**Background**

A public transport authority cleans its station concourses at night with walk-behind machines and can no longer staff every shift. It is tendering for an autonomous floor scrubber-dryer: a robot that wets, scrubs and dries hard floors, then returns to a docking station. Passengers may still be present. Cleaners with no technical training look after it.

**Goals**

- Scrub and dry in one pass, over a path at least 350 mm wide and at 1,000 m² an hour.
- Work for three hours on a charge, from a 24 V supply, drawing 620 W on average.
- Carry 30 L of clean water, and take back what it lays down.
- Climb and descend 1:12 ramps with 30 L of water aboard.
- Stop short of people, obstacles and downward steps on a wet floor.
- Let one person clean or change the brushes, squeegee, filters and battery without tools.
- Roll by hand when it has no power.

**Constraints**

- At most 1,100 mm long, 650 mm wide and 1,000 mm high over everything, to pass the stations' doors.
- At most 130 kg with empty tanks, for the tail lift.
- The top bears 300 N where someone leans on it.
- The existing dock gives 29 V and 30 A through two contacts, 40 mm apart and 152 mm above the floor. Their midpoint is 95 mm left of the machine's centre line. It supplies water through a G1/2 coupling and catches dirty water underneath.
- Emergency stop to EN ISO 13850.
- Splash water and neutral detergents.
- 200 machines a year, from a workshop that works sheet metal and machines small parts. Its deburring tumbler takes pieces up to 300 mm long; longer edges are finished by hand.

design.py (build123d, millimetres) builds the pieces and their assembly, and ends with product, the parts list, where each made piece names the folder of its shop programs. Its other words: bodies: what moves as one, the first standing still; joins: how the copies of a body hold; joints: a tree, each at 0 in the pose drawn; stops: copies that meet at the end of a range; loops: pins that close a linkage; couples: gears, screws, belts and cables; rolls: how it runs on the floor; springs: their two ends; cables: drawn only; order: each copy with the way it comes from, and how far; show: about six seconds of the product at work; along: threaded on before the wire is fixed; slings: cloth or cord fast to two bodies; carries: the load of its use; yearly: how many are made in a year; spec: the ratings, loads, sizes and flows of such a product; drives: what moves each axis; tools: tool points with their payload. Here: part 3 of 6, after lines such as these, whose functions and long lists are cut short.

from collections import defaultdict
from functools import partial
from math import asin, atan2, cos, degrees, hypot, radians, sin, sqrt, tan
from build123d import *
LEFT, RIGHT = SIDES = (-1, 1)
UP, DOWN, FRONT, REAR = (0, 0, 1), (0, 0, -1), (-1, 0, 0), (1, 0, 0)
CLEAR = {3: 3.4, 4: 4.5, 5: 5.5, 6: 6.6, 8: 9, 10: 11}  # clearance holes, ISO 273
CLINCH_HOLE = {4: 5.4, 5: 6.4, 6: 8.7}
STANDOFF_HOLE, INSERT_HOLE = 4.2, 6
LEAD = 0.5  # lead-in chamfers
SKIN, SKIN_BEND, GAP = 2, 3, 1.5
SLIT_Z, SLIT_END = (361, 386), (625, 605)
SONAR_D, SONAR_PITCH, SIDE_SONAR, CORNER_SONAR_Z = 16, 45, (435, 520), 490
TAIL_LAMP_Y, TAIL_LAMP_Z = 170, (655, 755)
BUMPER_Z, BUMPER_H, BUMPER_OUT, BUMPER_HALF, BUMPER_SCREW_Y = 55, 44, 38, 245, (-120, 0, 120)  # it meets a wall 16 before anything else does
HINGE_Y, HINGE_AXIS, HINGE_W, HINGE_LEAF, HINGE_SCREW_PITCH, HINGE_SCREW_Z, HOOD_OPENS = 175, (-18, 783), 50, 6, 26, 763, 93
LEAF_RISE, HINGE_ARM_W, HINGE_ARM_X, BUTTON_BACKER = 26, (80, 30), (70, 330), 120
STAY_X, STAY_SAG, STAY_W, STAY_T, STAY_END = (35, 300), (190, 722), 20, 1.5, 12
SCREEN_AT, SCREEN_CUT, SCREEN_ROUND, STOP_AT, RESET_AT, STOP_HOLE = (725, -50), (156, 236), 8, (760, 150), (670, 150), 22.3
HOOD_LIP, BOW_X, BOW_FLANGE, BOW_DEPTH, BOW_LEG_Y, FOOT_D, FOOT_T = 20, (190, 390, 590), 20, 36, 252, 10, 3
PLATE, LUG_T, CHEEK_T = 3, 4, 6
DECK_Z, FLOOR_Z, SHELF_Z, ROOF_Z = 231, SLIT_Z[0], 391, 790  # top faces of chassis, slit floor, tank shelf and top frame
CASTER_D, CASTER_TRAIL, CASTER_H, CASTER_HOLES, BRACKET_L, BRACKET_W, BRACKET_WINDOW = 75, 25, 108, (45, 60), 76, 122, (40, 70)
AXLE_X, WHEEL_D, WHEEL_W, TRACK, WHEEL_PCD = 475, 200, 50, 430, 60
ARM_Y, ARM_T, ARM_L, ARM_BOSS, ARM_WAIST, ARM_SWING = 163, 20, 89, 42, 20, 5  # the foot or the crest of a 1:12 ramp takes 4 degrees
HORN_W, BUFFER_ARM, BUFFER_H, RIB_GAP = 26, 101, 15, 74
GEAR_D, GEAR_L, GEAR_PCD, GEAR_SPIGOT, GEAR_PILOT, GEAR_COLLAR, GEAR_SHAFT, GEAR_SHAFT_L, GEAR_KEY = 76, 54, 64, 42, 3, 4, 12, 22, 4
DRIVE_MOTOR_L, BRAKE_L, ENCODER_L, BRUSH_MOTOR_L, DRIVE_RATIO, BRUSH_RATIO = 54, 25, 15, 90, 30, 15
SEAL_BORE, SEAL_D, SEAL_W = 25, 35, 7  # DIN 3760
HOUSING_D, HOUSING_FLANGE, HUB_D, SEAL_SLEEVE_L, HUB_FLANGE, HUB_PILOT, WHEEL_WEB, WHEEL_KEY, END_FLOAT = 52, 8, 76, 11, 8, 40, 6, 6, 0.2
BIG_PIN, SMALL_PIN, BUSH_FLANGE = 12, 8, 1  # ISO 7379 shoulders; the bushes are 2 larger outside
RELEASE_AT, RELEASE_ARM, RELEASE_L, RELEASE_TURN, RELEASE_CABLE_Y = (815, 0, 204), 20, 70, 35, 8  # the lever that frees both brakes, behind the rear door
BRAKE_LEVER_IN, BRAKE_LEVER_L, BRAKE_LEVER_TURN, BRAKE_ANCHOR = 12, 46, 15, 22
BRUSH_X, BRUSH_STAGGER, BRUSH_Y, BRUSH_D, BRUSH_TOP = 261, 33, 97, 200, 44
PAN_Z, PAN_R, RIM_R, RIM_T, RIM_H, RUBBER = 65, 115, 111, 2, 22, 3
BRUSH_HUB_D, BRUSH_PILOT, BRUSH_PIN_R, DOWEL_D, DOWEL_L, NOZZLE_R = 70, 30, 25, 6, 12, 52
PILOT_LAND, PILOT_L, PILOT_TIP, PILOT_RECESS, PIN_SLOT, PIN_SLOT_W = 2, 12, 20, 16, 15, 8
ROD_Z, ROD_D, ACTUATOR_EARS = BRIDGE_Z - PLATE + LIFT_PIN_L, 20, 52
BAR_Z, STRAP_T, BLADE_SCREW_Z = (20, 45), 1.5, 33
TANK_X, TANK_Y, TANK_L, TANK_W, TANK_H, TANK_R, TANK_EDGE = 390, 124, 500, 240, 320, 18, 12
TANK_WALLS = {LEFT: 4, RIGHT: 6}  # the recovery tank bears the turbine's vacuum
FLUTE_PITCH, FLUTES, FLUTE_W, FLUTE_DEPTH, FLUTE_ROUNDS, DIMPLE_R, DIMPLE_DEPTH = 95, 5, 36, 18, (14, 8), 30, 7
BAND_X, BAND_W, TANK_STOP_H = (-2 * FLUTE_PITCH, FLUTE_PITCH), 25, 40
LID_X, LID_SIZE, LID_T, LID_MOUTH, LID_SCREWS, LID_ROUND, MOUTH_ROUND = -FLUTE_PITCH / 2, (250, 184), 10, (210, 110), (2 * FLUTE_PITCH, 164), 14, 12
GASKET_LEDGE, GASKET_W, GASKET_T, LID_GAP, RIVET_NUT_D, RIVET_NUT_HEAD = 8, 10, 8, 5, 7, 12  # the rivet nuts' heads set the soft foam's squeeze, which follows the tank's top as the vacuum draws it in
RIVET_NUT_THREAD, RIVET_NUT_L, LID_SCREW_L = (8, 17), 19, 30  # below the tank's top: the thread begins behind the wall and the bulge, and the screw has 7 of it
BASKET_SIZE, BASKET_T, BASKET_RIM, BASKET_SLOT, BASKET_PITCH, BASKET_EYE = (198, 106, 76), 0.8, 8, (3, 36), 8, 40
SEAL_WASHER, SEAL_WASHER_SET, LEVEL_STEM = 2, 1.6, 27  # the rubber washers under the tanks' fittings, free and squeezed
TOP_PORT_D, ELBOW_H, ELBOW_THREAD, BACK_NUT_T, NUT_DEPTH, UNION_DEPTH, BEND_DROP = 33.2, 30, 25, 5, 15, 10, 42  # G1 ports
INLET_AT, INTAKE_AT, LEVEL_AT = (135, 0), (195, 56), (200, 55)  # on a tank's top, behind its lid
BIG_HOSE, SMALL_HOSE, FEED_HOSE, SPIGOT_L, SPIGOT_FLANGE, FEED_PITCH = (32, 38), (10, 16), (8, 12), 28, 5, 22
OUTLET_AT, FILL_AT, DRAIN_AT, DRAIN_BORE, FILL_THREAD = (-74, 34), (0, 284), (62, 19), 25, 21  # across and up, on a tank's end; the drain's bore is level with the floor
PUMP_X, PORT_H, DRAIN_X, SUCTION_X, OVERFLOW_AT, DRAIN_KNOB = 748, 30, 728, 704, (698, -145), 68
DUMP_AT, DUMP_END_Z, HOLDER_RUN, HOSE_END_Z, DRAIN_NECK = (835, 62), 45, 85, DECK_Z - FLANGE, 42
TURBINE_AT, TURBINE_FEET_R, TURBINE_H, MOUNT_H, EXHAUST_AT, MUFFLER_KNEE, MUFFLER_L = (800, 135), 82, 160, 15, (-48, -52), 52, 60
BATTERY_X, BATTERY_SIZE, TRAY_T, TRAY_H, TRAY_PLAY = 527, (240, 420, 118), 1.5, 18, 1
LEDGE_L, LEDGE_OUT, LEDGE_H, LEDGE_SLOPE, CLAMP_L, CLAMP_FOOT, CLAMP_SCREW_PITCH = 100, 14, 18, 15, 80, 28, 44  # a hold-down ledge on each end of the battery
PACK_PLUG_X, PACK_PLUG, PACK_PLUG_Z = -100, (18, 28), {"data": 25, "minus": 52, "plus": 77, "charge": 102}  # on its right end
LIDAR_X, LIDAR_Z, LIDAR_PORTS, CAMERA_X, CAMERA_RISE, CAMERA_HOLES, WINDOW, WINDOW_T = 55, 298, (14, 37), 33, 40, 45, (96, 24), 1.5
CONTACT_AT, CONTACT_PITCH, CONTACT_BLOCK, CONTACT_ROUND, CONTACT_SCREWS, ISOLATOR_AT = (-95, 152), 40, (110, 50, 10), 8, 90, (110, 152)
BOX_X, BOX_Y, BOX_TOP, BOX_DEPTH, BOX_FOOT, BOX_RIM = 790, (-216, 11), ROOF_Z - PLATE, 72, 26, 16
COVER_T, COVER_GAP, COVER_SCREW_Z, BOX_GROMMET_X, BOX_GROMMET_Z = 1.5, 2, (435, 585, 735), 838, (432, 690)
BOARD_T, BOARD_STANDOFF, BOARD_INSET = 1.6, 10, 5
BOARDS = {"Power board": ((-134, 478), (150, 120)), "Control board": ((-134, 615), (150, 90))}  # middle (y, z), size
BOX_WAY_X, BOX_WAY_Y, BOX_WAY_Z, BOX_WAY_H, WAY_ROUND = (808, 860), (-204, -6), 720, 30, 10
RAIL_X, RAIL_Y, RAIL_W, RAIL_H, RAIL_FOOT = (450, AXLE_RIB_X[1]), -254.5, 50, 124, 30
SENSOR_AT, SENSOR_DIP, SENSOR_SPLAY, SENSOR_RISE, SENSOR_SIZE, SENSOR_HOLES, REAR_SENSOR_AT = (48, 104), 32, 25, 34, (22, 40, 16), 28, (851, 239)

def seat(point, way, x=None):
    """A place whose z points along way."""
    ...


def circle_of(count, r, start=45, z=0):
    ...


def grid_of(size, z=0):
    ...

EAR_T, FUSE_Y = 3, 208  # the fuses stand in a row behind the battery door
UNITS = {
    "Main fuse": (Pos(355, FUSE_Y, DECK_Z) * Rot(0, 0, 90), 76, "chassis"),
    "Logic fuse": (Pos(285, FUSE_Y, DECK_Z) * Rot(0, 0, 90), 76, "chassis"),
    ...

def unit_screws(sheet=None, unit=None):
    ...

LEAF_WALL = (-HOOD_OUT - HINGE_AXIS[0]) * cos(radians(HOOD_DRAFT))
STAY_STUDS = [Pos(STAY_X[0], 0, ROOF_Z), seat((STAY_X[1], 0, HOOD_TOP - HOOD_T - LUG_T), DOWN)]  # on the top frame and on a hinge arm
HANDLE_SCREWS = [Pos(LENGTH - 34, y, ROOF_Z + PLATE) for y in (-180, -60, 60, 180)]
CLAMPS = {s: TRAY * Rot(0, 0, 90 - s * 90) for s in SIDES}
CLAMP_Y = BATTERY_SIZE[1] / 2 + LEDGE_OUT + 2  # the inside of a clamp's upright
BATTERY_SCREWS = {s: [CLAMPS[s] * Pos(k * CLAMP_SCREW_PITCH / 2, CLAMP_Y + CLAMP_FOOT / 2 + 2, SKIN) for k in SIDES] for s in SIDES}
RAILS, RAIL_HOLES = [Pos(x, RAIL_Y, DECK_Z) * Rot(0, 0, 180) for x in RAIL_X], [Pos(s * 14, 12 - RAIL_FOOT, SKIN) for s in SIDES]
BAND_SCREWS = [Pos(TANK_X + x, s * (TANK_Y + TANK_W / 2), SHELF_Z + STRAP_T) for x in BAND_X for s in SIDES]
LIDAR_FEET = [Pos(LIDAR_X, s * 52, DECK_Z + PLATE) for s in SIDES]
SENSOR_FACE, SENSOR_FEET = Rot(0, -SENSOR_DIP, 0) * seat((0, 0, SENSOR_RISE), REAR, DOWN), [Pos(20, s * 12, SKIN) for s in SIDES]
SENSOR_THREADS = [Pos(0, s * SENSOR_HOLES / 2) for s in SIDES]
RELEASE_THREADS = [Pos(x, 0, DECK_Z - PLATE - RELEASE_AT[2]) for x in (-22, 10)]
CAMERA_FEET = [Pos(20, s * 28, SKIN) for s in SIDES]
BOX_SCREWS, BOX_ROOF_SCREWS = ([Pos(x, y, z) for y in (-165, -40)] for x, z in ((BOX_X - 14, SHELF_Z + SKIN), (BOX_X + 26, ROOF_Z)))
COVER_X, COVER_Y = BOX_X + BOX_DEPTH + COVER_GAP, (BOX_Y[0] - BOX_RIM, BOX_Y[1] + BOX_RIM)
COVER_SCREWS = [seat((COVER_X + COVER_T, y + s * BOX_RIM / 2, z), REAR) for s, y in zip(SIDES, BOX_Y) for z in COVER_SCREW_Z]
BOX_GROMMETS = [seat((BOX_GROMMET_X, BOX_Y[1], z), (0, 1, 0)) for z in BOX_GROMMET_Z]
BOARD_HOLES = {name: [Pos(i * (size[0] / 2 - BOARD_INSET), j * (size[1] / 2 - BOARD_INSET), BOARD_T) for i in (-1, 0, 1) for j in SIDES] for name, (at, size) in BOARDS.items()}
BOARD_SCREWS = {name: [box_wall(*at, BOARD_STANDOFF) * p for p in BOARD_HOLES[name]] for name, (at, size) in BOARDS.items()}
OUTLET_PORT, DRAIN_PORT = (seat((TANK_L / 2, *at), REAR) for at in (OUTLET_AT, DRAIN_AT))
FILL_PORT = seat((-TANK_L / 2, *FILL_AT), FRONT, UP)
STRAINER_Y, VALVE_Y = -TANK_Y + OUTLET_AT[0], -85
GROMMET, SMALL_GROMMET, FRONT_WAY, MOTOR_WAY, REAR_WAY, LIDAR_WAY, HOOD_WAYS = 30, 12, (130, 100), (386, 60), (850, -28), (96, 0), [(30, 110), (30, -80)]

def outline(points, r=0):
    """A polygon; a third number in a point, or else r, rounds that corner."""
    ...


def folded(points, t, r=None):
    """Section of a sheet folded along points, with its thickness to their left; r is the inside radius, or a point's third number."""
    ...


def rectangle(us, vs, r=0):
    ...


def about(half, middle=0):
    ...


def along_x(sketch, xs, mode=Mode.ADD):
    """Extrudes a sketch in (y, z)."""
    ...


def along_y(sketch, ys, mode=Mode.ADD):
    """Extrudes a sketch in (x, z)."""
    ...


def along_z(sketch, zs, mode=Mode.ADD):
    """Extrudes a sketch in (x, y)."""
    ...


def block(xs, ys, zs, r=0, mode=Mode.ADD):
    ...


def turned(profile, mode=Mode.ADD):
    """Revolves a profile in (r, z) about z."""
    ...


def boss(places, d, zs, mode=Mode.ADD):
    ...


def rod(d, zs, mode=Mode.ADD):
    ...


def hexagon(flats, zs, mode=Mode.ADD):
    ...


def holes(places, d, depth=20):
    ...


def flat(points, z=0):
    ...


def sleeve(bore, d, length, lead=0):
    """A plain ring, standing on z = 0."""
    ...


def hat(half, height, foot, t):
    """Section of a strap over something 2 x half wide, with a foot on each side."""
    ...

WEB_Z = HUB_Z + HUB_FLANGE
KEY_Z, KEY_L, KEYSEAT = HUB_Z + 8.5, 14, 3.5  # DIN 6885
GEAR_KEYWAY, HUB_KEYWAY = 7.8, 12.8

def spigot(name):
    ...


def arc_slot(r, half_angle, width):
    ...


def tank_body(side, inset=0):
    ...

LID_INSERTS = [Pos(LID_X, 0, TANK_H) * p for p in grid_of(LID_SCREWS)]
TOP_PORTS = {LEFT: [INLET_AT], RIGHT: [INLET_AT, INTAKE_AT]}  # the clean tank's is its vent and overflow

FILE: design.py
LEVEL_PORTS = {s: Pos(LEVEL_AT[0], -s * LEVEL_AT[1], TANK_H) for s in SIDES}
TANK_PORTS = {LEFT: [(OUTLET_PORT, 14, 10), (FILL_PORT, FILL_THREAD + 0.5, 10), (LEVEL_PORTS[LEFT], CLEAR[10], 10)],
              RIGHT: [(DRAIN_PORT * Pos(0, 0, SPIGOT_FLANGE + SPIGOT_L), DRAIN_BORE, SPIGOT_FLANGE + SPIGOT_L + TANK_EDGE), (LEVEL_PORTS[RIGHT], CLEAR[10], 10)]}  # place, diameter, depth


def mouth(grow=0):
    return rectangle(about(LID_MOUTH[0] / 2 + grow), about(LID_MOUTH[1] / 2 + grow), MOUTH_ROUND + grow)


def tank(side):
    with BuildPart() as part:
        add(tank_body(side))
        add(tank_body(side, TANK_WALLS[side]), mode=Mode.SUBTRACT)
        along_z(Pos(LID_X, 0) * mouth(), about(10, TANK_H), Mode.SUBTRACT)
        holes(LID_INSERTS, RIVET_NUT_D, 10)
        holes(flat(TOP_PORTS[side], TANK_H), TOP_PORT_D + 0.3, 10)
        for port, d, depth in TANK_PORTS[side]:
            holes([port], d, depth)
    return part.part


def make_clean_tank():
    return tank(LEFT)


def make_recovery_tank():
    return tank(RIGHT)


def make_small_spigot():
    return spigot("Small spigot")


def make_tank_lid():
    """Nothing hangs on it: four thumb screws, and it lifts off."""
    with BuildPart() as part:
        block(about(LID_SIZE[0] / 2), about(LID_SIZE[1] / 2), (0, LID_T), LID_ROUND)
        holes(grid_of(LID_SCREWS), CLEAR[5])
    return part.part


def make_lid_gasket():
    """Its four ears lie round the rivet nuts' heads, so that it stays on the tank."""
    with BuildPart() as part:
        along_z(mouth(GASKET_LEDGE + GASKET_W), (0, GASKET_T))
        for s in SIDES:
            block(about(GASKET_W, s * LID_SCREWS[0] / 2), about(LID_SIZE[1] / 2), (0, GASKET_T), 5)
        along_z(mouth(GASKET_LEDGE), (0, GASKET_T), Mode.SUBTRACT)
        holes(grid_of(LID_SCREWS), RIVET_NUT_HEAD)
    return part.part


def make_strainer_basket():
    """Hangs in the recovery tank's mouth and lifts out. Its sides and its rear are closed: air and water leave at the front, away from the turbine's intake."""
    (length, width, depth), t, (slot_w, slot_l) = BASKET_SIZE, BASKET_T, BASKET_SLOT
    x, y = length / 2, width / 2
    with BuildPart() as part:
        along_x(folded([(-y - BASKET_RIM, 0), (-y, 0), (-y, -depth), (y, -depth), (y, 0), (y + BASKET_RIM, 0)], t), about(x - 3 * t))
        along_y(folded([(-x, -3), (-x, -depth), (x, -depth), (x, -3)], t), about(y - 3 * t))
        with BuildSketch() as floor_slots:
            with Locations((-x / 2 + 8, 0)):
                with GridLocations(BASKET_PITCH, slot_l + 8, 12, 2):
                    SlotOverall(slot_l, slot_w, rotation=90)
        along_z(floor_slots.sketch, about(2, -depth), Mode.SUBTRACT)
        with BuildSketch() as front_slots:
            with Locations((0, -depth / 2 - 8)):
                with GridLocations(BASKET_PITCH, 0, 11, 1):
                    SlotOverall(slot_l, slot_w, rotation=90)
        along_x(front_slots.sketch, about(2, -x), Mode.SUBTRACT)
        holes([seat((x, 0, -TANK_WALLS[RIGHT] - BEND_DROP), REAR)], BASKET_EYE, 2)
    return part.part


def make_tank_band():
    half, screw_y = TANK_Y + TANK_W / 2 - FLUTE_DEPTH, BAND_SCREWS[1].position.Y
    with BuildPart() as part:
        along_x(hat(half, TANK_H, screw_y + 10 - half, STRAP_T), about(BAND_W / 2))
        holes([Pos(0, s * screw_y) for s in SIDES], CLEAR[5])
    return part.part


TANK_STOP_D = 2 * (TANK_Y - TANK_W / 2 + FLUTE_DEPTH) - 1


def make_tank_stop():
    """Stands in the flutes between the tanks, so that the bands hold each against it."""
    return sleeve(CLEAR[5], TANK_STOP_D, TANK_STOP_H, LEAD)


# Mounts and boards

def make_cable_rail():
    with BuildPart() as part:
        along_x(folded([(-RAIL_FOOT, 0), (0, 0), (0, RAIL_H)], SKIN), about(RAIL_W / 2))
        holes(RAIL_HOLES, CLEAR[4], 5)
        holes([seat((s * RAIL_W / 4, 0, z), (0, 1, 0)) for s in SIDES for z in range(14, RAIL_H, 20)], 6, 5)  # for the ties
    return part.part


def make_battery_tray():
    """The battery slides in it, out through the door."""
    half = BATTERY_SIZE[0] / 2 + TRAY_PLAY + TRAY_T
    with BuildPart() as part:
        along_y(folded([(-half, TRAY_H), (-half, 0), (half, 0), (half, TRAY_H)], TRAY_T), about(BATTERY_SIZE[1] / 2 + LEDGE_OUT))
    return part.part


def on_ledge(y):
    """A point on the sloping top of the battery's right ledge, in (y, z)."""
    return y, LEDGE_H + (BATTERY_SIZE[1] / 2 + LEDGE_OUT - y) * tan(radians(LEDGE_SLOPE))


def make_battery_clamp():
    """The left one stays, and the battery's ledge wedges under it; the right one comes off with two thumb screws."""
    lip = [(y, z + TRAY_T) for y, z in map(on_ledge, (BATTERY_SIZE[1] / 2 + 1, CLAMP_Y))]
    with BuildPart() as part:
        along_x(folded([*lip, (CLAMP_Y, 0), (CLAMP_Y + CLAMP_FOOT, 0)], SKIN), about(CLAMP_L / 2))
        holes([CLAMPS[RIGHT].inverse() * p for p in BATTERY_SCREWS[RIGHT]], CLEAR[5], 5)
    return part.part


LIDAR_SCREWS = grid_of((40, 40))


def make_lidar_bracket():
    height = LIDAR_Z - DECK_Z - PLATE
    with BuildPart() as part:
        along_x(hat(34, height, 30, PLATE), about(30))
        holes([Pos(0, p.position.Y) for p in LIDAR_FEET], CLEAR[4], 5)
        holes([Pos(0, 0, height) * p for p in LIDAR_SCREWS], CLEAR[4], 5)
    return part.part


CAMERA_SCREWS = [seat((SKIN, s * CAMERA_HOLES / 2, CAMERA_RISE), REAR) for s in SIDES]


def make_camera_bracket():
    with BuildPart() as part:
        along_y(folded([(0, CAMERA_RISE + 12), (0, 0), (32, 0)], SKIN), about(35))
        holes(CAMERA_FEET, CLEAR[4], 5)
        holes(CAMERA_SCREWS, CLEAR[3], 5)
    return part.part


def make_sensor_bracket():
    top = Rot(0, -SENSOR_DIP, 0) * Pos(0, 0, SENSOR_RISE + SENSOR_SIZE[0] / 2)
    with BuildPart() as part:
        along_y(folded([(top.position.X, top.position.Z), (0, 0), (30, 0)], SKIN), about(SENSOR_SIZE[1] / 2 + 1))
        holes(SENSOR_FEET + [SENSOR_FACE * p for p in SENSOR_THREADS], CLEAR[4], 5)
    return part.part


def make_electronics_box():
    """Its rims and the lip of its roof take the cover's gasket. The cables come from underneath, from over the tanks, and through two grommets."""
    back, rear, roof, (left, right) = BOX_X + SKIN, BOX_X + BOX_DEPTH - SKIN, BOX_TOP - SKIN, BOX_Y
    with BuildPart() as part:
        along_z(folded([(rear, COVER_Y[1]), (rear, right), (BOX_X, right), (BOX_X, left), (rear, left), (rear, COVER_Y[0])], SKIN), (SHELF_Z + 1, BOX_TOP - 1))
        for z in (SHELF_Z, BOX_TOP):  # corner reliefs
            block(about(3 * SKIN, BOX_X), COVER_Y, about(3 * SKIN, z), mode=Mode.SUBTRACT)
        along_y(folded([(BOX_X - BOX_FOOT, SHELF_Z), (back, SHELF_Z), (back, roof), (rear, roof), (rear, BOX_TOP - BOX_RIM - SKIN)], SKIN), (left + 3 * SKIN, right - 3 * SKIN))
        holes(BOX_SCREWS, CLEAR[4], 5)
        holes(BOX_ROOF_SCREWS + COVER_SCREWS + unit_screws("box"), CLINCH_HOLE[4], 8)
        holes([p for places in BOARD_SCREWS.values() for p in places], STANDOFF_HOLE, 15)
        holes(BOX_GROMMETS, GROMMET, 5)
        holes([p for p in HANDLE_SCREWS if left < p.position.Y < right], 12, 10)  # room for the handle's nuts
        along_x(rectangle(BOX_WAY_Y, about(BOX_WAY_H / 2, BOX_WAY_Z), WAY_ROUND), about(5, BOX_X), Mode.SUBTRACT)
    return part.part


COVER_Z = (SHELF_Z + 2, BOX_TOP - 2)


def make_box_cover():
    """Keeps what splashes through the grille off the boards."""
    with BuildPart() as part:
        along_x(rectangle(COVER_Y, COVER_Z, 3), (COVER_X, COVER_X + COVER_T))
        holes(COVER_SCREWS, CLEAR[4])
    return part.part


def make_box_gasket():
    """Foam tape up both sides and across the top; the bottom stays open, to drain."""
    with BuildPart() as part:
        along_x(rectangle(COVER_Y, COVER_Z), (COVER_X - RUBBER, COVER_X))
        along_x(rectangle(BOX_Y, (SHELF_Z, COVER_Z[1] - BOX_RIM)), about(5, COVER_X), Mode.SUBTRACT)
        holes(COVER_SCREWS, CLEAR[4])
    return part.part


def bare_board(name):
    size = BOARDS[name][1]
    with BuildPart() as part:
        block(about(size[0] / 2), about(size[1] / 2), (0, BOARD_T))
        holes(BOARD_HOLES[name], 3.2)
    return part.part


def make_power_board():
    return bare_board("Power board")


def make_control_board():
    return bare_board("Control board")


CONTACT_HEAD, CONTACT_SINK, CONTACT_SHOULDER, CONTACT_STEM = (24, 5), 2, 12, 30
CONTACT_GRIP, CONTACT_WASHER, LUG_RING, LUG_L = CONTACT_BLOCK[2] - CONTACT_SINK, 2, (15, 1.2), 24
CONTACTS = [Pos(s * CONTACT_PITCH / 2, 0, CONTACT_BLOCK[2] - CONTACT_SINK) for s in SIDES]


def make_contact_block():
    with BuildPart() as part:
        block(about(CONTACT_BLOCK[0] / 2), about(CONTACT_BLOCK[1] / 2), (0, CONTACT_BLOCK[2]), CONTACT_ROUND)
        with Locations(*[Pos(0, 0, CONTACT_SINK) * p for p in CONTACTS]):
            CounterBoreHole(CONTACT_SHOULDER / 2 + 0.25, CONTACT_HEAD[0] / 2 + 0.2, CONTACT_SINK)
        holes([Pos(s * CONTACT_SCREWS / 2, 0) for s in SIDES], CLEAR[4])
    return part.part


CONTACT_STEM_SIDE = [(3.2, -CONTACT_STEM), (4, 0.8 - CONTACT_STEM), (4, -CONTACT_GRIP), (CONTACT_SHOULDER / 2, -CONTACT_GRIP), (CONTACT_SHOULDER / 2, 0),
                     (CONTACT_HEAD[0] / 2, 0), (CONTACT_HEAD[0] / 2, CONTACT_HEAD[1] - 1)]  # M8
CONTACT_FACE_SIDE = [(CONTACT_HEAD[0] / 2 - 1, CONTACT_HEAD[1]), (CONTACT_HEAD[0] / 2, CONTACT_HEAD[1] - 1)]


def make_charging_contact():
    """The first nut draws its washer onto the brass shoulder, and the lug lies between two nuts: no contact pressure passes through the plastic."""
    with BuildPart() as part:
        turned([(0, -CONTACT_STEM), *CONTACT_STEM_SIDE, CONTACT_FACE_SIDE[0], (0, CONTACT_HEAD[1])])
    return part.part


# Standard parts

KEY_SIZE = {3: 2.5, 4: 3, 5: 4, 6: 5, 8: 6, 10: 8}
NUT_FLATS, NUT_H, WASHER_T = {4: 7, 5: 8, 6: 10, 8: 13, 10: 16}, 6.8, 1.6  # the height of an M8 nut, and of an M6 washer


def shank(m, length, top=0):
    return [(m / 2, top), (m / 2, 0.6 - length), (m / 2 - 0.6, -length), (0, -length)]


def make_cap_screw(m, length):
    d = {3: 5.5, 4: 7, 5: 8.5, 6: 10, 8: 13, 10: 16}[m]
    with BuildPart() as part:
        turned([(0, m), (d / 2 - m / 10, m), (d / 2, m * 0.9), (d / 2, 0), *shank(m, length)])
        hexagon(KEY_SIZE[m], (m / 2, m), Mode.SUBTRACT)
    return part.part


def make_button_screw(m, length):
    d, h, key = {3: (5.7, 1.65, 2), 4: (7.6, 2.2, 2.5), 5: (9.5, 2.75, 3), 6: (10.5, 3.3, 4), 8: (14, 4.4, 5)}[m]
    with BuildPart() as part:
        turned([(0, h), (d / 4, h, d / 8), (d / 2, h * 0.3, h / 4), (d / 2, 0), *shank(m, length)])
        hexagon(key, (h * 0.4, h), Mode.SUBTRACT)
    return part.part


def make_hex_bolt(m, length):
    with BuildPart() as part:
        hexagon(NUT_FLATS[m], (0, {6: 4, 8: 5.3, 10: 6.4}[m]))
        turned([(0, 0), *shank(m, length)])
    return part.part


SHOULDER = {8: (6, 11, 13, 5.5), 10: (8, 13, 16, 7), 12: (10, 16, 18, 9)}  # ISO 7379: thread, its length, head's diameter and height


def make_shoulder_screw(d, length):
    m, thread, head, h = SHOULDER[d]
    with BuildPart() as part:
        turned([(0, h), (head / 2 - LEAD, h), (head / 2, h - LEAD), (head / 2, 0), (d / 2 - 0.02, 0), (d / 2 - 0.02, -length), *shank(m, length + thread, -length)])
        hexagon(d / 2, (h / 3, h), Mode.SUBTRACT)
    return part.part


def make_thumb_screw(length):
    with BuildPart() as part:
        turned([(0, 11.5), (10, 11.5, 1), (10, 7.5, 1), (5, 7.5), (5, 0), *shank(5, length)])
    return part.part


def make_flat_thumb_screw():
    """M4x12, for the squeegee's straps."""
    with BuildPart() as part:
        turned([(0, 3.5), (8, 3.5, 0.5), (8, 0), *shank(4, 12)])
    return part.part


def make_lock_nut(m):
    body, h = {4: (3.2, 5), 5: (4.7, 6.2), 6: (5.2, 7), 8: (6.8, 9.2), 10: (8.4, 11.4)}[m]
    with BuildPart() as part:
        hexagon(NUT_FLATS[m], (0, body))
        rod(NUT_FLATS[m] * 0.9, (body, h))
        Hole(m / 2)
    return part.part


def make_flange_nut():
    with BuildPart() as part:
        hexagon(NUT_FLATS[6], (0, 6))
        turned([(0, 0), (7.1, 0), (7.1, 1.1), (5, 2), (0, 2)])
        Hole(3)
    return part.part


def make_ring_lug():
    """Its barrel points along x."""
    d, t = LUG_RING
    with BuildPart() as part:
        rod(d, (0, t))
        block((0, LUG_L / 2), about(3), (0, t))
        boss([seat((0, 0, t / 2), REAR)], 6.5, (LUG_L / 2 - 2, LUG_L))
        Hole(4.2)
    return part.part


def make_hand_nut():
    with BuildPart() as part:
        turned([(4, 0), (8, 0), (8, 10.4), (16, 10.4), (16, 18.4), (4, 18.4)])
    return part.part


def make_clinch_nut(m):
    d, h = {4: (7.9, 2), 5: (8.7, 2), 6: (11, 4)}[m]
    with BuildPart() as part:
        turned([(m / 2, -0.9), (CLINCH_HOLE[m] / 2, -0.9), (CLINCH_HOLE[m] / 2, 0), (d / 2, 0), (d / 2, h), (m / 2, h)])
    return part.part


def make_pin(d, zs, lead=0.3):
    with BuildPart() as part:
        rod(d, zs)
        chamfer(part.edges().filter_by(GeomType.CIRCLE), lead)
    return part.part


def make_insert():
    with BuildPart() as part:
        turned([(2.5, 0), (2.5, -5), (INSERT_HOLE / 2, -5), (INSERT_HOLE / 2, 0)])
    return part.part


def make_closed_insert():
    # A rivet nut with a spacer head; the bulge that it throws up behind the wall isn't drawn
    (start, end), r = RIVET_NUT_THREAD, RIVET_NUT_D / 2
    with BuildPart() as part:
        turned([(2.8, LID_GAP), (2.8, -start), (2.5, -start), (2.5, -end), (0, -end), (0, -RIVET_NUT_L), (r, -RIVET_NUT_L), (r, 0), (RIVET_NUT_HEAD / 2, 0), (RIVET_NUT_HEAD / 2, LID_GAP)])
    return part.part


def make_rubber_foot():
    with BuildPart() as part:
        turned([(0, 0), (FOOT_D / 2, 0), (FOOT_D / 2 - 0.8, -FOOT_T), (0, -FOOT_T)])
    return part.part


def make_bush(bore, length):
    """Flanged polymer bush, ISO 3547; the flange's back lies at z = 0."""
    r, flange = bore / 2 + 0.02, BUSH_FLANGE - 0.1
    with BuildPart() as part:
        turned([(r, flange), (r, -length), (bore / 2 + 0.7, -length), (bore / 2 + 1, 0.5 - length), (bore / 2 + 1, 0), (bore / 2 + 3.5, 0), (bore / 2 + 3.5, flange)])
    return part.part


def make_shaft_seal():
    with BuildPart() as part:
        turned([(SEAL_D / 2, 0), (SEAL_D / 2, SEAL_W), (SEAL_BORE / 2 + 0.5, SEAL_W), (SEAL_BORE / 2, 2), (SEAL_BORE / 2 + 1.5, 1), (SEAL_BORE / 2 + 2, SEAL_W - 1.5), (SEAL_D / 2 - 1.5, SEAL_W - 1.5), (SEAL_D / 2 - 1.5, 0)])
    return part.part


def make_wheel_key():
    with BuildPart() as part:
        with BuildSketch():
            SlotOverall(KEY_L, WHEEL_KEY)
        extrude(amount=WHEEL_KEY)
    return part.part


def make_buffer():
    with BuildPart() as part:
        turned([(0, BUFFER_H), (3, BUFFER_H), (8, BUFFER_H * 0.6, 8), (10, 3), (10, 0), *shank(6, 10)])
    return part.part


def make_hose_clip(hose):
    with BuildPart() as part:
        rod(hose[1] + 1.6, about(4.5))
        block((hose[1] / 2, hose[1] / 2 + 5), about(7), about(4.5), 1)
        Hole(hose[1] / 2)
    return part.part


def make_grommet(hole, t):
    """The small ones are pushed in, and have a barb for their second lip."""
    r = hole / 2
    lip = [(r + 2.5, -t), (r + 2.5, -t - 1.5, 0.7)] if hole > SMALL_GROMMET else [(r + 0.6, -t), (r - 0.3, -t - 1.5)]
    with BuildPart() as part:
        turned([(r - 2, 1.5, 1), (r + 2.5, 1.5, 0.7), (r + 2.5, 0), (r, 0), (r, -t), *lip, (r - 2, -t - 1.5, 1)])
    return part.part


def make_edging(us, vs, t):
    """A U-section strip round an opening in a sheet that lies on z = 0."""
    def opening(grow):
        return rectangle((us[0] - grow, us[1] + grow), (vs[0] - grow, vs[1] + grow), WAY_ROUND + grow)

    with BuildPart() as part:
        along_z(opening(3), (-1, t + 1))
        along_z(opening(3), (0, t), Mode.SUBTRACT)
        along_z(opening(0), (0, t))
        along_z(opening(-1), (-1, t + 1), Mode.SUBTRACT)
    return part.part


def make_hose(hose, points, r=50):
    with BuildPart() as part:
        with BuildLine() as path:
            if len(points) > 2:
                FilletPolyline(points, radius=r)
            else:
                Line(points)
        with BuildSketch(Plane(origin=points[0], z_dir=Vector(points[1]) - Vector(points[0]))):
            Circle(hose[1] / 2)
            Circle(hose[0] / 2, mode=Mode.SUBTRACT)
        sweep(path=path.wire())
    return part.part


# Bought drives. z points out of the gearbox's face.

MOTOR_D, ROTOR_D, MOTOR_SHAFT, SUN_D, CARRIER_L, RUNS = 72, 38, 10, 14, 20, 0.06
GEAR_THREADS = circle_of(4, GEAR_PCD / 2)


def make_gearbox():
    with BuildPart() as part:
        turned([(8.5, GEAR_PILOT), (GEAR_SPIGOT / 2 - 0.01, GEAR_PILOT), (GEAR_SPIGOT / 2 - 0.01, 0), (GEAR_D / 2, 0, 1), (GEAR_D / 2, -18), (GEAR_D / 2 - 2, -19), (GEAR_D / 2 - 2, 11 - GEAR_L),
                (GEAR_D / 2, 10 - GEAR_L), (GEAR_D / 2, -GEAR_L), (8, -GEAR_L), (8, -CARRIER_L - 0.5), (20, -CARRIER_L - 0.5), (20, -8), (8.5, -8)])
        boss(GEAR_THREADS, 6, (-16, 0), Mode.SUBTRACT)
    return part.part


def make_gear_output():
    end, r = GEAR_COLLAR + GEAR_SHAFT_L, GEAR_SHAFT / 2 - 0.01
    with BuildPart() as part:
        turned([(0, -CARRIER_L), (20 - RUNS, -CARRIER_L), (20 - RUNS, -8 - RUNS), (8.5 - RUNS, -8 - RUNS), (8.5 - RUNS, GEAR_COLLAR), (r, GEAR_COLLAR), (r, end - LEAD), (r - LEAD, end), (0, end)])
        block((0, GEAR_KEYWAY - 0.3), about(GEAR_KEY / 2 - 0.01), (GEAR_COLLAR + 3, end - 2))
        rod(5, (end - 17, end), Mode.SUBTRACT)
        rod(SUN_D + 0.6, (-CARRIER_L, -11.7), Mode.SUBTRACT)
    return part.part


def make_motor(length, cap):
    """Housing and windings; cap is how far the rear end shield runs on, closed."""
    z0, z1, r = -GEAR_L, -GEAR_L - length, MOTOR_SHAFT / 2 + RUNS / 2
    with BuildPart() as part:
        turned([(r, z0), (MOTOR_D / 2, z0), (MOTOR_D / 2, z1, 2), (r, z1), (r, z1 + 8), (ROTOR_D / 2 + 0.5, z1 + 8), (ROTOR_D / 2 + 0.5, z0 - 8), (r, z0 - 8)])
        if cap:
            rod(30, (z1 - cap, z1))
            boss([Pos(26, 0, z1)], 14, (-cap, 0))
        else:
            boss([seat((0, MOTOR_D / 2, z1 + 14), (0, 1, 0))], 14, (-2, 8))
    return part.part


def make_rotor(length, tail):
    z0, z1 = -GEAR_L, -GEAR_L - length
    with BuildPart() as part:
        rod(MOTOR_SHAFT, (z1 - tail, z0))
        rod(SUN_D, (z0 + 1, -12))
        rod(MOTOR_SHAFT, (z0, z0 + 1))
        rod(ROTOR_D, (z1 + 8.2, z0 - 8.2))
        if tail > 0:
            rod(48, about(2, z1 - 7))  # brake disc
    return part.part


BRAKE_LEVER_Z = -GEAR_L - DRIVE_MOTOR_L - BRAKE_LEVER_IN


def make_brake():
    """The release lever turns in a slot between two anchors; the rear one takes the cable's sheath."""
    z0, r = -GEAR_L - DRIVE_MOTOR_L, MOTOR_SHAFT / 2 + 0.5
    edge = [(Rot(0, 0, -BRAKE_LEVER_TURN) * Pos(4, y)).position for y in (0, 34)]
    with BuildPart() as part:
        turned([(r, z0), (32, z0), (32, z0 - BRAKE_L, 1), (r, z0 - BRAKE_L), (r, z0 - 9.2), (25, z0 - 9.2), (25, z0 - 4.8), (r, z0 - 4.8)])
        for s in SIDES:
            block(about(2, s * BRAKE_ANCHOR), (18, BRAKE_LEVER_L + 5), about(4, BRAKE_LEVER_Z))
        holes([seat((0, BRAKE_LEVER_L, BRAKE_LEVER_Z), REAR)], 4.4, 30)
        rod(28 + RUNS, about(1.6, BRAKE_LEVER_Z), Mode.SUBTRACT)
        along_z(outline([*[(p.X, p.Y) for p in edge], *[(-p.X, p.Y) for p in edge[::-1]]]), about(1.6, BRAKE_LEVER_Z), Mode.SUBTRACT)
    return part.part


def make_brake_lever():
    with BuildPart() as part:
        rod(28, about(1.5, BRAKE_LEVER_Z))
        block(about(4), (0, BRAKE_LEVER_L + 4), about(1.5, BRAKE_LEVER_Z), 2)
        rod(MOTOR_SHAFT + 2, about(2, BRAKE_LEVER_Z), Mode.SUBTRACT)
    return part.part


def make_release_base():
    """Hangs under the deck; the lever turns about y, and the two sheaths end on the front wall."""
    top = RELEASE_THREADS[0].position.Z
    with BuildPart() as part:
        block((-35, 20), about(18), (-10, top))
        block((-35, -5), about(18), (-RELEASE_ARM - 8, 0))
        block((-31, 20), about(14), (-10, top - 9), mode=Mode.SUBTRACT)
        block((-31, 0), about(18), (-RELEASE_ARM - 8, -10), mode=Mode.SUBTRACT)
        boss([Rot(90, 0, 0)], 8, about(14))
        holes([seat((-35, s * RELEASE_CABLE_Y, -RELEASE_ARM), FRONT) for s in SIDES], 4.4, 5)
        boss(RELEASE_THREADS, 4, (-8, 0), Mode.SUBTRACT)
    return part.part


def make_release_lever():
    with BuildPart() as part:
        boss([Rot(90, 0, 0)], 20, about(13.9))
        block(about(4), about(12), (-RELEASE_L, 0))
        boss([Pos(0, 0, -RELEASE_L) * Rot(90, 0, 0)], 20, about(30))
        holes([Rot(90, 0, 0)], 8 + RUNS)
    return part.part


def make_encoder():
    z0 = -GEAR_L - DRIVE_MOTOR_L - BRAKE_L
    with BuildPart() as part:
        turned([(5.5, z0), (24, z0), (24, z0 - ENCODER_L, 2), (0, z0 - ENCODER_L), (0, z0 - 11), (5.5, z0 - 11)])
        block(about(10), (20, 32), (z0 - 12, z0 - 2))  # two sockets
    return part.part


RIM_FACE = [(85, -WHEEL_W / 2), (85, -8), (88, -6), (88, 6), (85, 8), (85, WHEEL_W / 2)]  # the tyre is cast over its rib


def make_wheel_rim():
    web = WEB_Z - (TRACK / 2 - ARM_Y + ARM_T / 2)
    with BuildPart() as part:
        turned([(HUB_PILOT / 2 + 0.05, web), (80, web, 6), (80, -WHEEL_W / 2), *RIM_FACE, (78, WHEEL_W / 2), (77, web + WHEEL_WEB), (HUB_PILOT / 2 + 0.05, web + WHEEL_WEB)])
        holes(circle_of(4, WHEEL_PCD / 2, z=web), CLEAR[6])
        holes(circle_of(8, 58, 22.5, web), 22)
    return part.part


def make_tyre():
    with BuildPart() as part:
        turned([(WHEEL_D / 2, -WHEEL_W / 2, 9), (WHEEL_D / 2, WHEEL_W / 2, 9), *RIM_FACE[::-1]])
    return part.part


def make_caster_plate():
    with BuildPart() as part:
        block(about(33), about(40), (-PLATE, 0), 8)
        turned([(0, -PLATE), (25, -PLATE), (25, -9), (7, -9), (7, -16.1), (12, -16.1), (12, -19), (0, -19)])
        holes(grid_of(CASTER_HOLES), CLEAR[6])
    return part.part


def make_caster_fork():
    axle = CASTER_D / 2 - CASTER_H
    with BuildPart() as part:
        rod(50, (-16, -9.05))
        for s in SIDES:
            along_y(outline([(-18, -16), (18, -16), (CASTER_TRAIL + 14, axle - 10, 10), (CASTER_TRAIL - 8, axle - 10, 10)]), about(1.5, s * 15))
        boss([seat((CASTER_TRAIL, 0, axle), (0, 1, 0))], 8, about(19))
        holes([Pos()], 14.1, 17)
    return part.part

def make_caster_wheel():
    with BuildPart() as part:
        turned([(4.04, -13.3), (9, -13.3), (12, -6), (26, -6), (28, -12.5), (CASTER_D / 2, -12.5, 6), (CASTER_D / 2, 12.5, 6), (28, 12.5), (26, 6), (12, 6), (9, 13.3), (4.04, 13.3)])
    return part.part


def pin_slots(depth):
    """The hub's pins drop into these after a short turn at most."""
    for place in circle_of(3, 0, 0):
        along_z(place * arc_slot(BRUSH_PIN_R, PIN_SLOT, PIN_SLOT_W), (BRUSH_TOP - depth, BRUSH_TOP), Mode.SUBTRACT)


def make_brush():
    """A trough in its back takes the water down between the tufts."""
    back = BRUSH_TOP - 16
    with BuildPart() as part:
        turned([(BRUSH_PILOT / 2 + 0.15, back), (BRUSH_D / 2, back), (BRUSH_D / 2, BRUSH_TOP - 8), (NOZZLE_R + 14, BRUSH_TOP), (NOZZLE_R + 9, BRUSH_TOP), (NOZZLE_R + 7, BRUSH_TOP - 8),
                (NOZZLE_R - 7, BRUSH_TOP - 8), (NOZZLE_R - 9, BRUSH_TOP), (BRUSH_PILOT / 2 + 0.15, BRUSH_TOP)])
        rod(BRUSH_HUB_D, (BRUSH_TOP - 2, BRUSH_TOP), Mode.SUBTRACT)
        holes(circle_of(6, NOZZLE_R, 0, back), 8)
        pin_slots(6)
        boss(circle_of(30, BRUSH_D / 2 - 8) + circle_of(22, BRUSH_D / 2 - 26), 14, (0, back))
    return part.part


def make_catch_plate():
    with BuildPart() as part:
        rod(BRUSH_HUB_D, (BRUSH_TOP - 2, BRUSH_TOP))
        Hole(BRUSH_PILOT / 2 + 0.15)
        pin_slots(2)
    return part.part


def ears(unit, width):
    """The foot of a unit, with a screw hole at each end."""
    pitch = UNITS[unit][1]
    block(about(pitch / 2 + 8), about(width / 2), (0, EAR_T), 5)
    holes([Pos(s * pitch / 2, 0) for s in SIDES], CLEAR[4])


def make_actuator():
    """Hangs its rod through the chassis; motor and gears stand beside the screw."""
    with BuildPart() as part:
        ears("Deck actuator", 24)
        rod(34, (-5, 122))
        block(about(18), (-58, 18), (92, 124), 17)
        boss([Pos(0, -40)], 34, (14, 92))
        rod(ROD_D + 0.1, (-5, 112), Mode.SUBTRACT)
    return part.part


def make_actuator_rod():
    with BuildPart() as part:
        rod(ROD_D, (0, 118))
        rod(8, (0, 16), Mode.SUBTRACT)
    return part.part


def make_eye_bolt():
    with BuildPart() as part:
        turned([(0, 5), (9, 5), (9, 0), *shank(8, 13)])
        with Locations(seat((0, 0, 16), REAR)):
            Torus(10, 3)
    return part.part


# Bought parts for water and air

def tail(place, hose):
    """A barbed hose tail."""
    r = hose[0] / 2
    profile = outline([(0, 0), (r, 0), (r, SPIGOT_L - 7), (r + 0.4, SPIGOT_L - 5), (r + 0.4, SPIGOT_L - 4), (r - 0.6, SPIGOT_L), (0, SPIGOT_L)])
    revolve(place * (Plane.XZ * profile), Axis(place))


def make_elbow():
    out = seat((0, 0, ELBOW_H), REAR)
    with BuildPart() as part:
        hexagon(42, (0, 7))
        rod(TOP_PORT_D, (-ELBOW_THREAD, 0))
        rod(36, (7, ELBOW_H + 18))
        boss([out], 34, (0, 22))
        tail(out * Pos(0, 0, 22), BIG_HOSE)
        rod(26, (-ELBOW_THREAD, ELBOW_H + 14), Mode.SUBTRACT)
        boss([out], 26, (0, 22 + SPIGOT_L), Mode.SUBTRACT)
    return part.part


CAGE_L, FLOAT_D, FLOAT_RISE, FLOAT_PLAY = 112, 40, 57, 2


def make_float_cage():
    """Screws onto an elbow from inside the tank, up against its back nut. The demister's mesh over its slots isn't drawn"""
    r = FLOAT_D / 2 + FLOAT_PLAY
    with BuildPart() as part:
        turned([(TOP_PORT_D / 2, 0), (r + 5, 0), (r + 5, -CAGE_L, 3), (0, -CAGE_L), (0, 3 - CAGE_L), (r, 3 - CAGE_L), (r, -NUT_DEPTH - 2), (13, -NUT_DEPTH - 2), (13, -NUT_DEPTH), (TOP_PORT_D / 2, -NUT_DEPTH)])
        with Locations(*circle_of(12, r + 2, z=-CAGE_L / 2 - 9)):
            Box(12, 5, CAGE_L - 32, mode=Mode.SUBTRACT)
    return part.part


ELBOW_END, UNION_COLLAR = TANK_WALLS[RIGHT] + SEAL_WASHER_SET - ELBOW_THREAD, 3  # from the recovery tank's ceiling


def make_inlet_bend():
    """Turns the dirty water forward, into the basket. It is aimed first, and then its union nut draws the collar onto the elbow's end."""
    out, reach, collar = seat((0, 0, -BEND_DROP), FRONT), INLET_AT[0] - LID_X - BASKET_SIZE[0] / 2 - 2, ELBOW_END - UNION_COLLAR
    with BuildPart() as part:
        turned([(0, ELBOW_END), (16.3, ELBOW_END), (16.3, collar), (14.8, collar), (14.8, collar - 4), (19, collar - 4), (19, -BEND_DROP - 19, 4), (0, -BEND_DROP - 19)])
        boss([out], 35, (0, reach))
        rod(26, (-BEND_DROP, 0), Mode.SUBTRACT)
        rod(32, about(15.5, -BEND_DROP), Mode.SUBTRACT)
        boss([out], 30, (0, reach), Mode.SUBTRACT)
    return part.part


def make_union_nut():
    collar = ELBOW_END - UNION_COLLAR
    with BuildPart() as part:
        hexagon(41, (collar - 3, ELBOW_END + UNION_DEPTH))
        rod(TOP_PORT_D, (collar, 0), Mode.SUBTRACT)
        Hole(15)
    return part.part


def make_float_valve():
    """Goes through the tank's wall from inside, with x upward; its float lies in the housing, and the water leaves underneath."""
    with BuildPart() as part:
        block(about(21), about(21), (-95, 0), 10)
        rod(FILL_THREAD, (0, 14))
        tail(Pos(0, 0, 14), SMALL_HOSE)
        rod(7, (-24, 14 + SPIGOT_L), Mode.SUBTRACT)
        boss([seat((0, 0, -19), FRONT)], 9, (-3, 21), Mode.SUBTRACT)
    return part.part


DRAIN_NUT_Z = DECK_Z - SPIGOT_FLANGE - SEAL_WASHER_SET  # a back nut locks the elbow under the drain valve, pointing inward
DUMP_Z = DRAIN_NUT_Z - BACK_NUT_T - 2 - ELBOW_H


def make_hose_holder():
    """A spring clip on an adhesive pad; the hose runs along z."""
    r, pad = BIG_HOSE[1] / 2, DECK_Z - PLATE - DUMP_Z
    with BuildPart() as part:
        rod(2 * r + 5, about(8))
        block((r, pad), about(7), about(8))
        block((pad - 2, pad), about(16), about(8))
        Hole(r)
        block((-r - 5, 0), about(r - 4), about(8), mode=Mode.SUBTRACT)
    return part.part


def make_float():
    with BuildPart() as part:
        Sphere(FLOAT_D / 2)
    return part.part


def make_level_sensor():
    with BuildPart() as part:
        hexagon(17, (-5, 0))
        rod(10, (0, LEVEL_STEM))
        rod(8, (-270, 0))
        rod(26, (-264, -238))
    return part.part


PORT_D = 16.7  # G3/8
PUMP_PORTS = [seat((s * 31, UNITS["Pump"][0].position.X - PUMP_X, PORT_H), (s, 0, 0)) for s in SIDES]


def make_pump():
    """Diaphragm pump: its ports lie along x, the head toward +y."""
    head = UNITS["Pump"][0].position.X - PUMP_X
    with BuildPart() as part:
        ears("Pump", 40)
        boss([seat((0, -46, PORT_H), (0, 1, 0))], 56, (0, 90))
        block(about(31), about(28, head), (EAR_T, 2 * PORT_H), 10)
        holes([seat((0, head, PORT_H), REAR)], 8, 40)
        holes(PUMP_PORTS, PORT_D, 10)
    return part.part


def make_strainer():
    """z points out of the pump's port, x upward. The bowl hangs down through the deck; its inlet shuts itself when the bowl is unscrewed."""
    inlet = seat((0, 0, UNITS["Pump"][0].position.Y - 31 - STRAINER_Y), REAR)
    with BuildPart() as part:
        turned([(0, -9), (PORT_D / 2, -9), (PORT_D / 2, 0), (14, 0), (14, 14), (0, 14)])
        boss([inlet], 42, (-86, 16))
        boss([inlet], 18, (16, 28))
        tail(inlet * Pos(0, 0, 28), SMALL_HOSE)
        boss([inlet], 37, (-83, 13), Mode.SUBTRACT)
        rod(8, (-9, 14), Mode.SUBTRACT)
        boss([inlet], 7, (0, 28 + SPIGOT_L), Mode.SUBTRACT)
    return part.part


def make_water_valve():
    """z points out of the pump's port, x upward; its two push-in outlets point down through the chassis."""
    middle = VALVE_Y - UNITS["Pump"][0].position.Y - 31
    outlet = seat((0, 0, middle), FRONT, (0, 1, 0))
    twins = [outlet * Pos(s * FEED_PITCH / 2, 0, PORT_H - 2) for s in SIDES]
    with BuildPart() as part:
        rod(PORT_D, (-9, 0))
        block(about(14), about(14), (0, middle + 15), 3)
        boss([outlet], 30, (-52, -14))
        block((2 - PORT_H, -14), about(18), about(8, middle), 2)
        boss(twins, 17, (0, 18))
        boss(twins, FEED_HOSE[1] - 0.2, (2, 18), Mode.SUBTRACT)
        rod(8, (-9, middle), Mode.SUBTRACT)
        boss([outlet], 6, (-4, PORT_H - 8), Mode.SUBTRACT)
        boss([outlet * seat((0, 0, PORT_H - 9), REAR)], 7, about(15), Mode.SUBTRACT)
        boss(twins, 5, (-7, 3), Mode.SUBTRACT)
    return part.part


def make_drain_valve():
    """Its outlet and the knob that opens it by hand reach down through the deck."""
    with BuildPart() as part:
        ears("Drain valve", 44)
        turned([(0, -SPIGOT_FLANGE), (DRAIN_NECK / 2, -SPIGOT_FLANGE), (DRAIN_NECK / 2, 0), (24, 0), (24, 55, 4), (0, 55)])
        tail(Pos(0, 0, 55), BIG_HOSE)
        block(about(27), (-88, -22), (8, 56), 6)
        boss([Pos(0, -DRAIN_KNOB)], 10, (-10, 8))
        block(about(4), about(14, -DRAIN_KNOB), (-28, -10), 3)
        Hole(DRAIN_BORE / 2)
        rod(TOP_PORT_D, (-SPIGOT_FLANGE, NUT_DEPTH), Mode.SUBTRACT)  # G1
    return part.part


def make_fill_coupling():
    with BuildPart() as part:
        hexagon(30, (0, 14))
        rod(FILL_THREAD, (-12, 0))
        tail(Rot(180, 0, 0) * Pos(0, 0, 12), SMALL_HOSE)
        rod(FILL_THREAD, (3, 14), Mode.SUBTRACT)  # G1/2, ISO 228
        Hole(3.5)
    return part.part


def plain_nut(d, flats, height=BACK_NUT_T):
    with BuildPart() as part:
        hexagon(flats, (0, height))
        Hole(d / 2)
    return part.part


EXHAUST, EXHAUST_L, EXHAUST_HOSE = seat((*EXHAUST_AT, TURBINE_H - 32), (0, -1, 0), REAR), 33, (40, 48)
MUFFLER_MOUTH = seat((0, -MUFFLER_L, MUFFLER_KNEE), (0, -1, 0))


def make_turbine():
    """Bypass turbine, fan stage on top, with a tangential outlet."""
    with BuildPart() as part:
        along_z(outline([tuple(p.position)[:2] for p in circle_of(3, TURBINE_FEET_R + 22, 60)], 11), (0, PLATE))
        turned([(0, PLATE), (44, PLATE), (44, TURBINE_H - 66), (73, TURBINE_H - 60), (73, TURBINE_H, 12), (0, TURBINE_H)])
        tail(Pos(0, 0, TURBINE_H), BIG_HOSE)
        boss([EXHAUST], EXHAUST_HOSE[0], (-30, EXHAUST_L))
        turned([(0, TURBINE_H - 55), (70, TURBINE_H - 55), (70, TURBINE_H - 3, 10), (13.5, TURBINE_H - 3), (13.5, TURBINE_H + SPIGOT_L), (0, TURBINE_H + SPIGOT_L)], Mode.SUBTRACT)
        boss([EXHAUST], 34, (-30, EXHAUST_L), Mode.SUBTRACT)
        holes(circle_of(3, TURBINE_FEET_R, 60), CLEAR[5], 5)
    return part.part


def make_muffler():
    """An elbow that turns the damp air down into the hose, which lets it out under the robot."""
    bore, cuff = EXHAUST_HOSE
    with BuildPart() as part:
        turned([(0, EXHAUST_L - 15), (cuff / 2, EXHAUST_L - 15), (cuff / 2, MUFFLER_KNEE + 23, 3), (0, MUFFLER_KNEE + 23)])
        boss([MUFFLER_MOUTH], 44, (-MUFFLER_L, 0))
        tail(MUFFLER_MOUTH, BIG_HOSE)
        rod(bore - 0.4, (0, EXHAUST_L), Mode.SUBTRACT)
        rod(36, (0, MUFFLER_KNEE + 18), Mode.SUBTRACT)
        boss([MUFFLER_MOUTH], 26, (-MUFFLER_L, SPIGOT_L), Mode.SUBTRACT)
    return part.part


def make_rubber_mount():
    with BuildPart() as part:
        turned([(2.5, MOUNT_H), (10, MOUNT_H), (10, 0), *shank(5, 6), (0, MOUNT_H - 9), (2.5, MOUNT_H - 9)])
    return part.part


# Bought electrics

def make_battery():
    """Its keyed plugs and its handle are on the right end, behind the door."""
    (length, width, height), (plug, plug_l) = BATTERY_SIZE, PACK_PLUG
    end, tip = width / 2, width / 2 + LEDGE_OUT
    with BuildPart() as part:
        along_y(rectangle(about(length / 2), (0, height), 8), about(end))
        for s in SIDES:
            along_x(outline([(s * y, z) for y, z in ((end, 0), (tip, 0), on_ledge(tip), on_ledge(end))][::s]), about(LEDGE_L / 2))
        for z in PACK_PLUG_Z.values():
            block(about(plug / 2, PACK_PLUG_X), (end, end + plug_l), about(plug / 2, z), 3)
        along_z(folded([(-55, end), (-55, end + 28), (55, end + 28), (55, end)], 8), about(8, height - 28))
    return part.part


def make_fuse():
    with BuildPart() as part:
        ears("Main fuse", 28)
        block(about(30), about(13), (EAR_T, 16), 3)
        block(about(8), about(6), (16, 23))
        boss([Pos(s * 20, 0) for s in SIDES], 10, (16, 28))
    return part.part


BLADE_FUSES = {name: Pos(0, 12 * (k - 1.5)) for k, name in enumerate(("supply", "turbine supply", "left brush supply", "right brush supply"))}


def make_fuse_block():
    """Four blade fuses; their leads leave on one side, and the studs for plus and minus stand on the other."""
    with BuildPart() as part:
        ears("Fuse block", 30)
        block(about(30), about(26), (EAR_T, 22), 4)
        with Locations(*[p * Pos(0, 0, 27) for p in BLADE_FUSES.values()]):
            Box(19, 5, 10)
        boss([Pos(20, s * 14) for s in SIDES], 10, (22, 28))
    return part.part


def make_contactor():
    with BuildPart() as part:
        ears("Contactor", 30)
        turned([(0, EAR_T), (27, EAR_T), (27, 56, 3), (0, 56)])
        boss([Pos(0, s * 14) for s in SIDES], 12, (56, 68))
    return part.part


def make_return_bar():
    with BuildPart() as part:
        ears("Return bar", 24)
        block(about(26), about(11), (EAR_T, 16), 2)
        boss([Pos(k * 18, 0) for k in (-1, 0, 1)], 10, (16, 28))
    return part.part


def finned(unit, length, width, height):
    """A cased unit with cooling fins on top."""
    with BuildPart() as part:
        ears(unit, width - 10)
        block(about(length / 2), about(width / 2), (0, height), 4)
        with Locations((0, 0, height)):
            with GridLocations(10, 0, int(length / 10) - 1, 1):
                Box(6, width, 14, mode=Mode.SUBTRACT)
    return part.part


def make_safety_relay():
    with BuildPart() as part:
        ears("Safety relay", 22)
        along_y(outline([(-46, EAR_T), (46, EAR_T), (46, 38), (32, 38), (32, 60), (-32, 60), (-32, 38), (-46, 38)]), about(22))
    return part.part


def make_lidar():
    neck = SLIT_Z[0] - LIDAR_Z - 4
    with BuildPart() as part:
        block(about(30), about(30), (0, neck), 6)
        turned([(0, neck), (26, neck), (26, neck + 6), (22, SLIT_Z[1] - LIDAR_Z - 1, 2), (0, SLIT_Z[1] - LIDAR_Z - 1)])
        boss([seat((0, 30, z), (0, 1, 0)) for z in LIDAR_PORTS], 12, (0, 6))
        boss(LIDAR_SCREWS, 4, (0, 9), Mode.SUBTRACT)
    return part.part


def make_camera():
    """Looks along z; its back lies at z = 0."""
    with BuildPart() as part:
        with BuildSketch():
            SlotOverall(90, 25)
        extrude(amount=25)
        boss([Pos(x, 0, 25) for x in (-32, -10, 18, 32)], 9, (-1, 0), Mode.SUBTRACT)
        boss([Pos(s * CAMERA_HOLES / 2, 0) for s in SIDES], 3, (0, 6), Mode.SUBTRACT)
    return part.part


def make_drop_sensor():
    """Looks along -z."""
    length, width, depth = SENSOR_SIZE
    with BuildPart() as part:
        block(about(length / 2), about(width / 2), (-depth, 0), 4)
        boss([Pos(0, s * 6, -depth) for s in SIDES], 8, (0, 1), Mode.SUBTRACT)
        boss(SENSOR_THREADS, 4, (-9, 0), Mode.SUBTRACT)
    return part.part


def make_sonar():
    with BuildPart() as part:
        block(about(35), about(11), (-12, 0), 4)
        block((31, 35), about(5), (-9, -3), mode=Mode.SUBTRACT)  # its lead unplugs here
        boss([Pos(s * SONAR_PITCH / 2, 0) for s in SIDES], SONAR_D, (0, 2 * SKIN - 0.5))
    return part.part


def make_bumper():
    """Rubber safety edge on an aluminium rail."""
    with BuildPart() as part:
        along_y(outline([(0, -BUMPER_H / 2), (0, BUMPER_H / 2), (-BUMPER_OUT, BUMPER_H / 2, 20), (-BUMPER_OUT, -BUMPER_H / 2, 20)]), about(BUMPER_HALF))
        boss([seat((0, y, 0), REAR) for y in BUMPER_SCREW_Y], 4, (-10, 0), Mode.SUBTRACT)
    return part.part


def make_led_tape(zs):
    with BuildPart() as part:
        block(about((zs[1] - zs[0]) / 2 - 2), about(4), (0, 2))
    return part.part


def make_tail_lamp():
    with BuildPart() as part:
        along_x(outline([(-6, 0), (6, 0), (6, 6, 3), (-6, 6, 3)]), about((TAIL_LAMP_Z[1] - TAIL_LAMP_Z[0]) / 2))
    return part.part


def make_screen():
    with BuildPart() as part:
        block(about(SCREEN_CUT[0] / 2 + 8), about(SCREEN_CUT[1] / 2 + 8), (0, 3), 12)
        block(about(SCREEN_CUT[0] / 2 - 1), about(SCREEN_CUT[1] / 2 - 1), (-26, 0), 8)
        block(about(68), about(108), (2.5, 3), mode=Mode.SUBTRACT)
    return part.part


def make_stop_button():
    with BuildPart() as part:
        turned([(0, 24), (20, 22, 4), (20, 14), (11, 12), (11, 5), (15, 4), (15, 0), *shank(22, 14)])
    return part.part


def make_reset_button():
    with BuildPart() as part:
        turned([(0, 5), (11, 5), (11, 7), (15, 7, 2), (15, 0), *shank(22, 14)])
    return part.part


def make_isolator_knob():
    with BuildPart() as part:
        turned([(0, 8), (22, 8, 2), (22, 0), *shank(22, 14)])
        block(about(5), about(20), (8, 22), 4)
    return part.part


def make_switch_block(width, depth):
    """Screws onto a 22 mm control from behind the panel."""
    with BuildPart() as part:
        rod(32, (0, 14))
        block(about(width / 2), about(width / 2), (14, depth), 4)
        rod(22, (0, 13), Mode.SUBTRACT)
    return part.part


def make_hinge_base():
    """Turns about y."""
    wall = -SKIN - HINGE_AXIS[0]
    with BuildPart() as part:
        along_y(outline([(wall, -7), (-6, -7), (-6, -12, 3), (wall - HINGE_LEAF, -12), (wall - HINGE_LEAF, -30), (wall, -30)]), about(HINGE_W / 2))
        for s in SIDES:
            along_y(outline([(-6, -7), (6, -7), (6, 6, 5.9), (-6, 6, 5.9)]), about(8, s * (HINGE_W / 2 - 8)))
        boss([Rot(90, 0, 0)], 6, about(10))
        holes([seat((wall, s * HINGE_SCREW_PITCH / 2, HINGE_SCREW_Z - HINGE_AXIS[1]), REAR) for s in SIDES], CLEAR[5], HINGE_LEAF)
    return part.part


def make_stay():
    """Hangs slack under the shut hood, and is taut when the hood stands just past upright."""
    (x0, _, z0), (x1, _, z1) = (p.position for p in STAY_STUDS)
    run = [(x0 - STAY_END, z0), (x0 + 65, z0, 20), (*STAY_SAG, 20), (x1 - 20, z1 - STAY_T, 15), (x1 + STAY_END, z1 - STAY_T)]
    with BuildPart() as part:
        along_y(folded(run, STAY_T), about(STAY_W / 2))
        holes(STAY_STUDS, CLEAR[5], 5)
    return part.part


def make_hinge_leaf():
    wall = LEAF_WALL
    with BuildPart() as part:
        along_x(rectangle(about(HINGE_W / 2), (8, 38), 3), (wall - HINGE_LEAF, wall))
        block((wall - HINGE_LEAF, wall), about(8.9), (0, 8))
        boss([Rot(90, 0, 0)], 12, about(8.9))
        holes([Rot(90, 0, 0)], 6.04)
        holes([seat((wall, s * HINGE_SCREW_PITCH / 2, LEAF_RISE), REAR) for s in SIDES], CLEAR[5], HINGE_LEAF)
    return part.part


# Assembly. Each stage enters its copies and their joins, and gives the steps that put them in.
# Every screw and stud without a lock nut, but for the thumb screws, goes in with medium thread locker.

PLACES, BODIES, JOINS = defaultdict(list), {"chassis": []}, []
NAME = {LEFT: "left", RIGHT: "right"}
HERE = [Pos()]


def fit(piece, places, body="chassis"):
    """Enters copies of a piece, and gives their names."""
    names = [f"{piece}-{len(PLACES[piece]) + k + 1}" for k in range(len(places))]
    PLACES[piece] += places
    BODIES.setdefault(body, []).extend(names)
    return names


def place_of(copy):
    piece, _, number = copy.rpartition("-")
    return PLACES[piece][int(number) - 1]


def z_of(place):
    return tuple(round(v, 6) + 0 for v in Plane(place).z_dir)


def join(copies, to, how):
    JOINS.extend([copy, other, how] for copy in copies for other in to)
    return copies
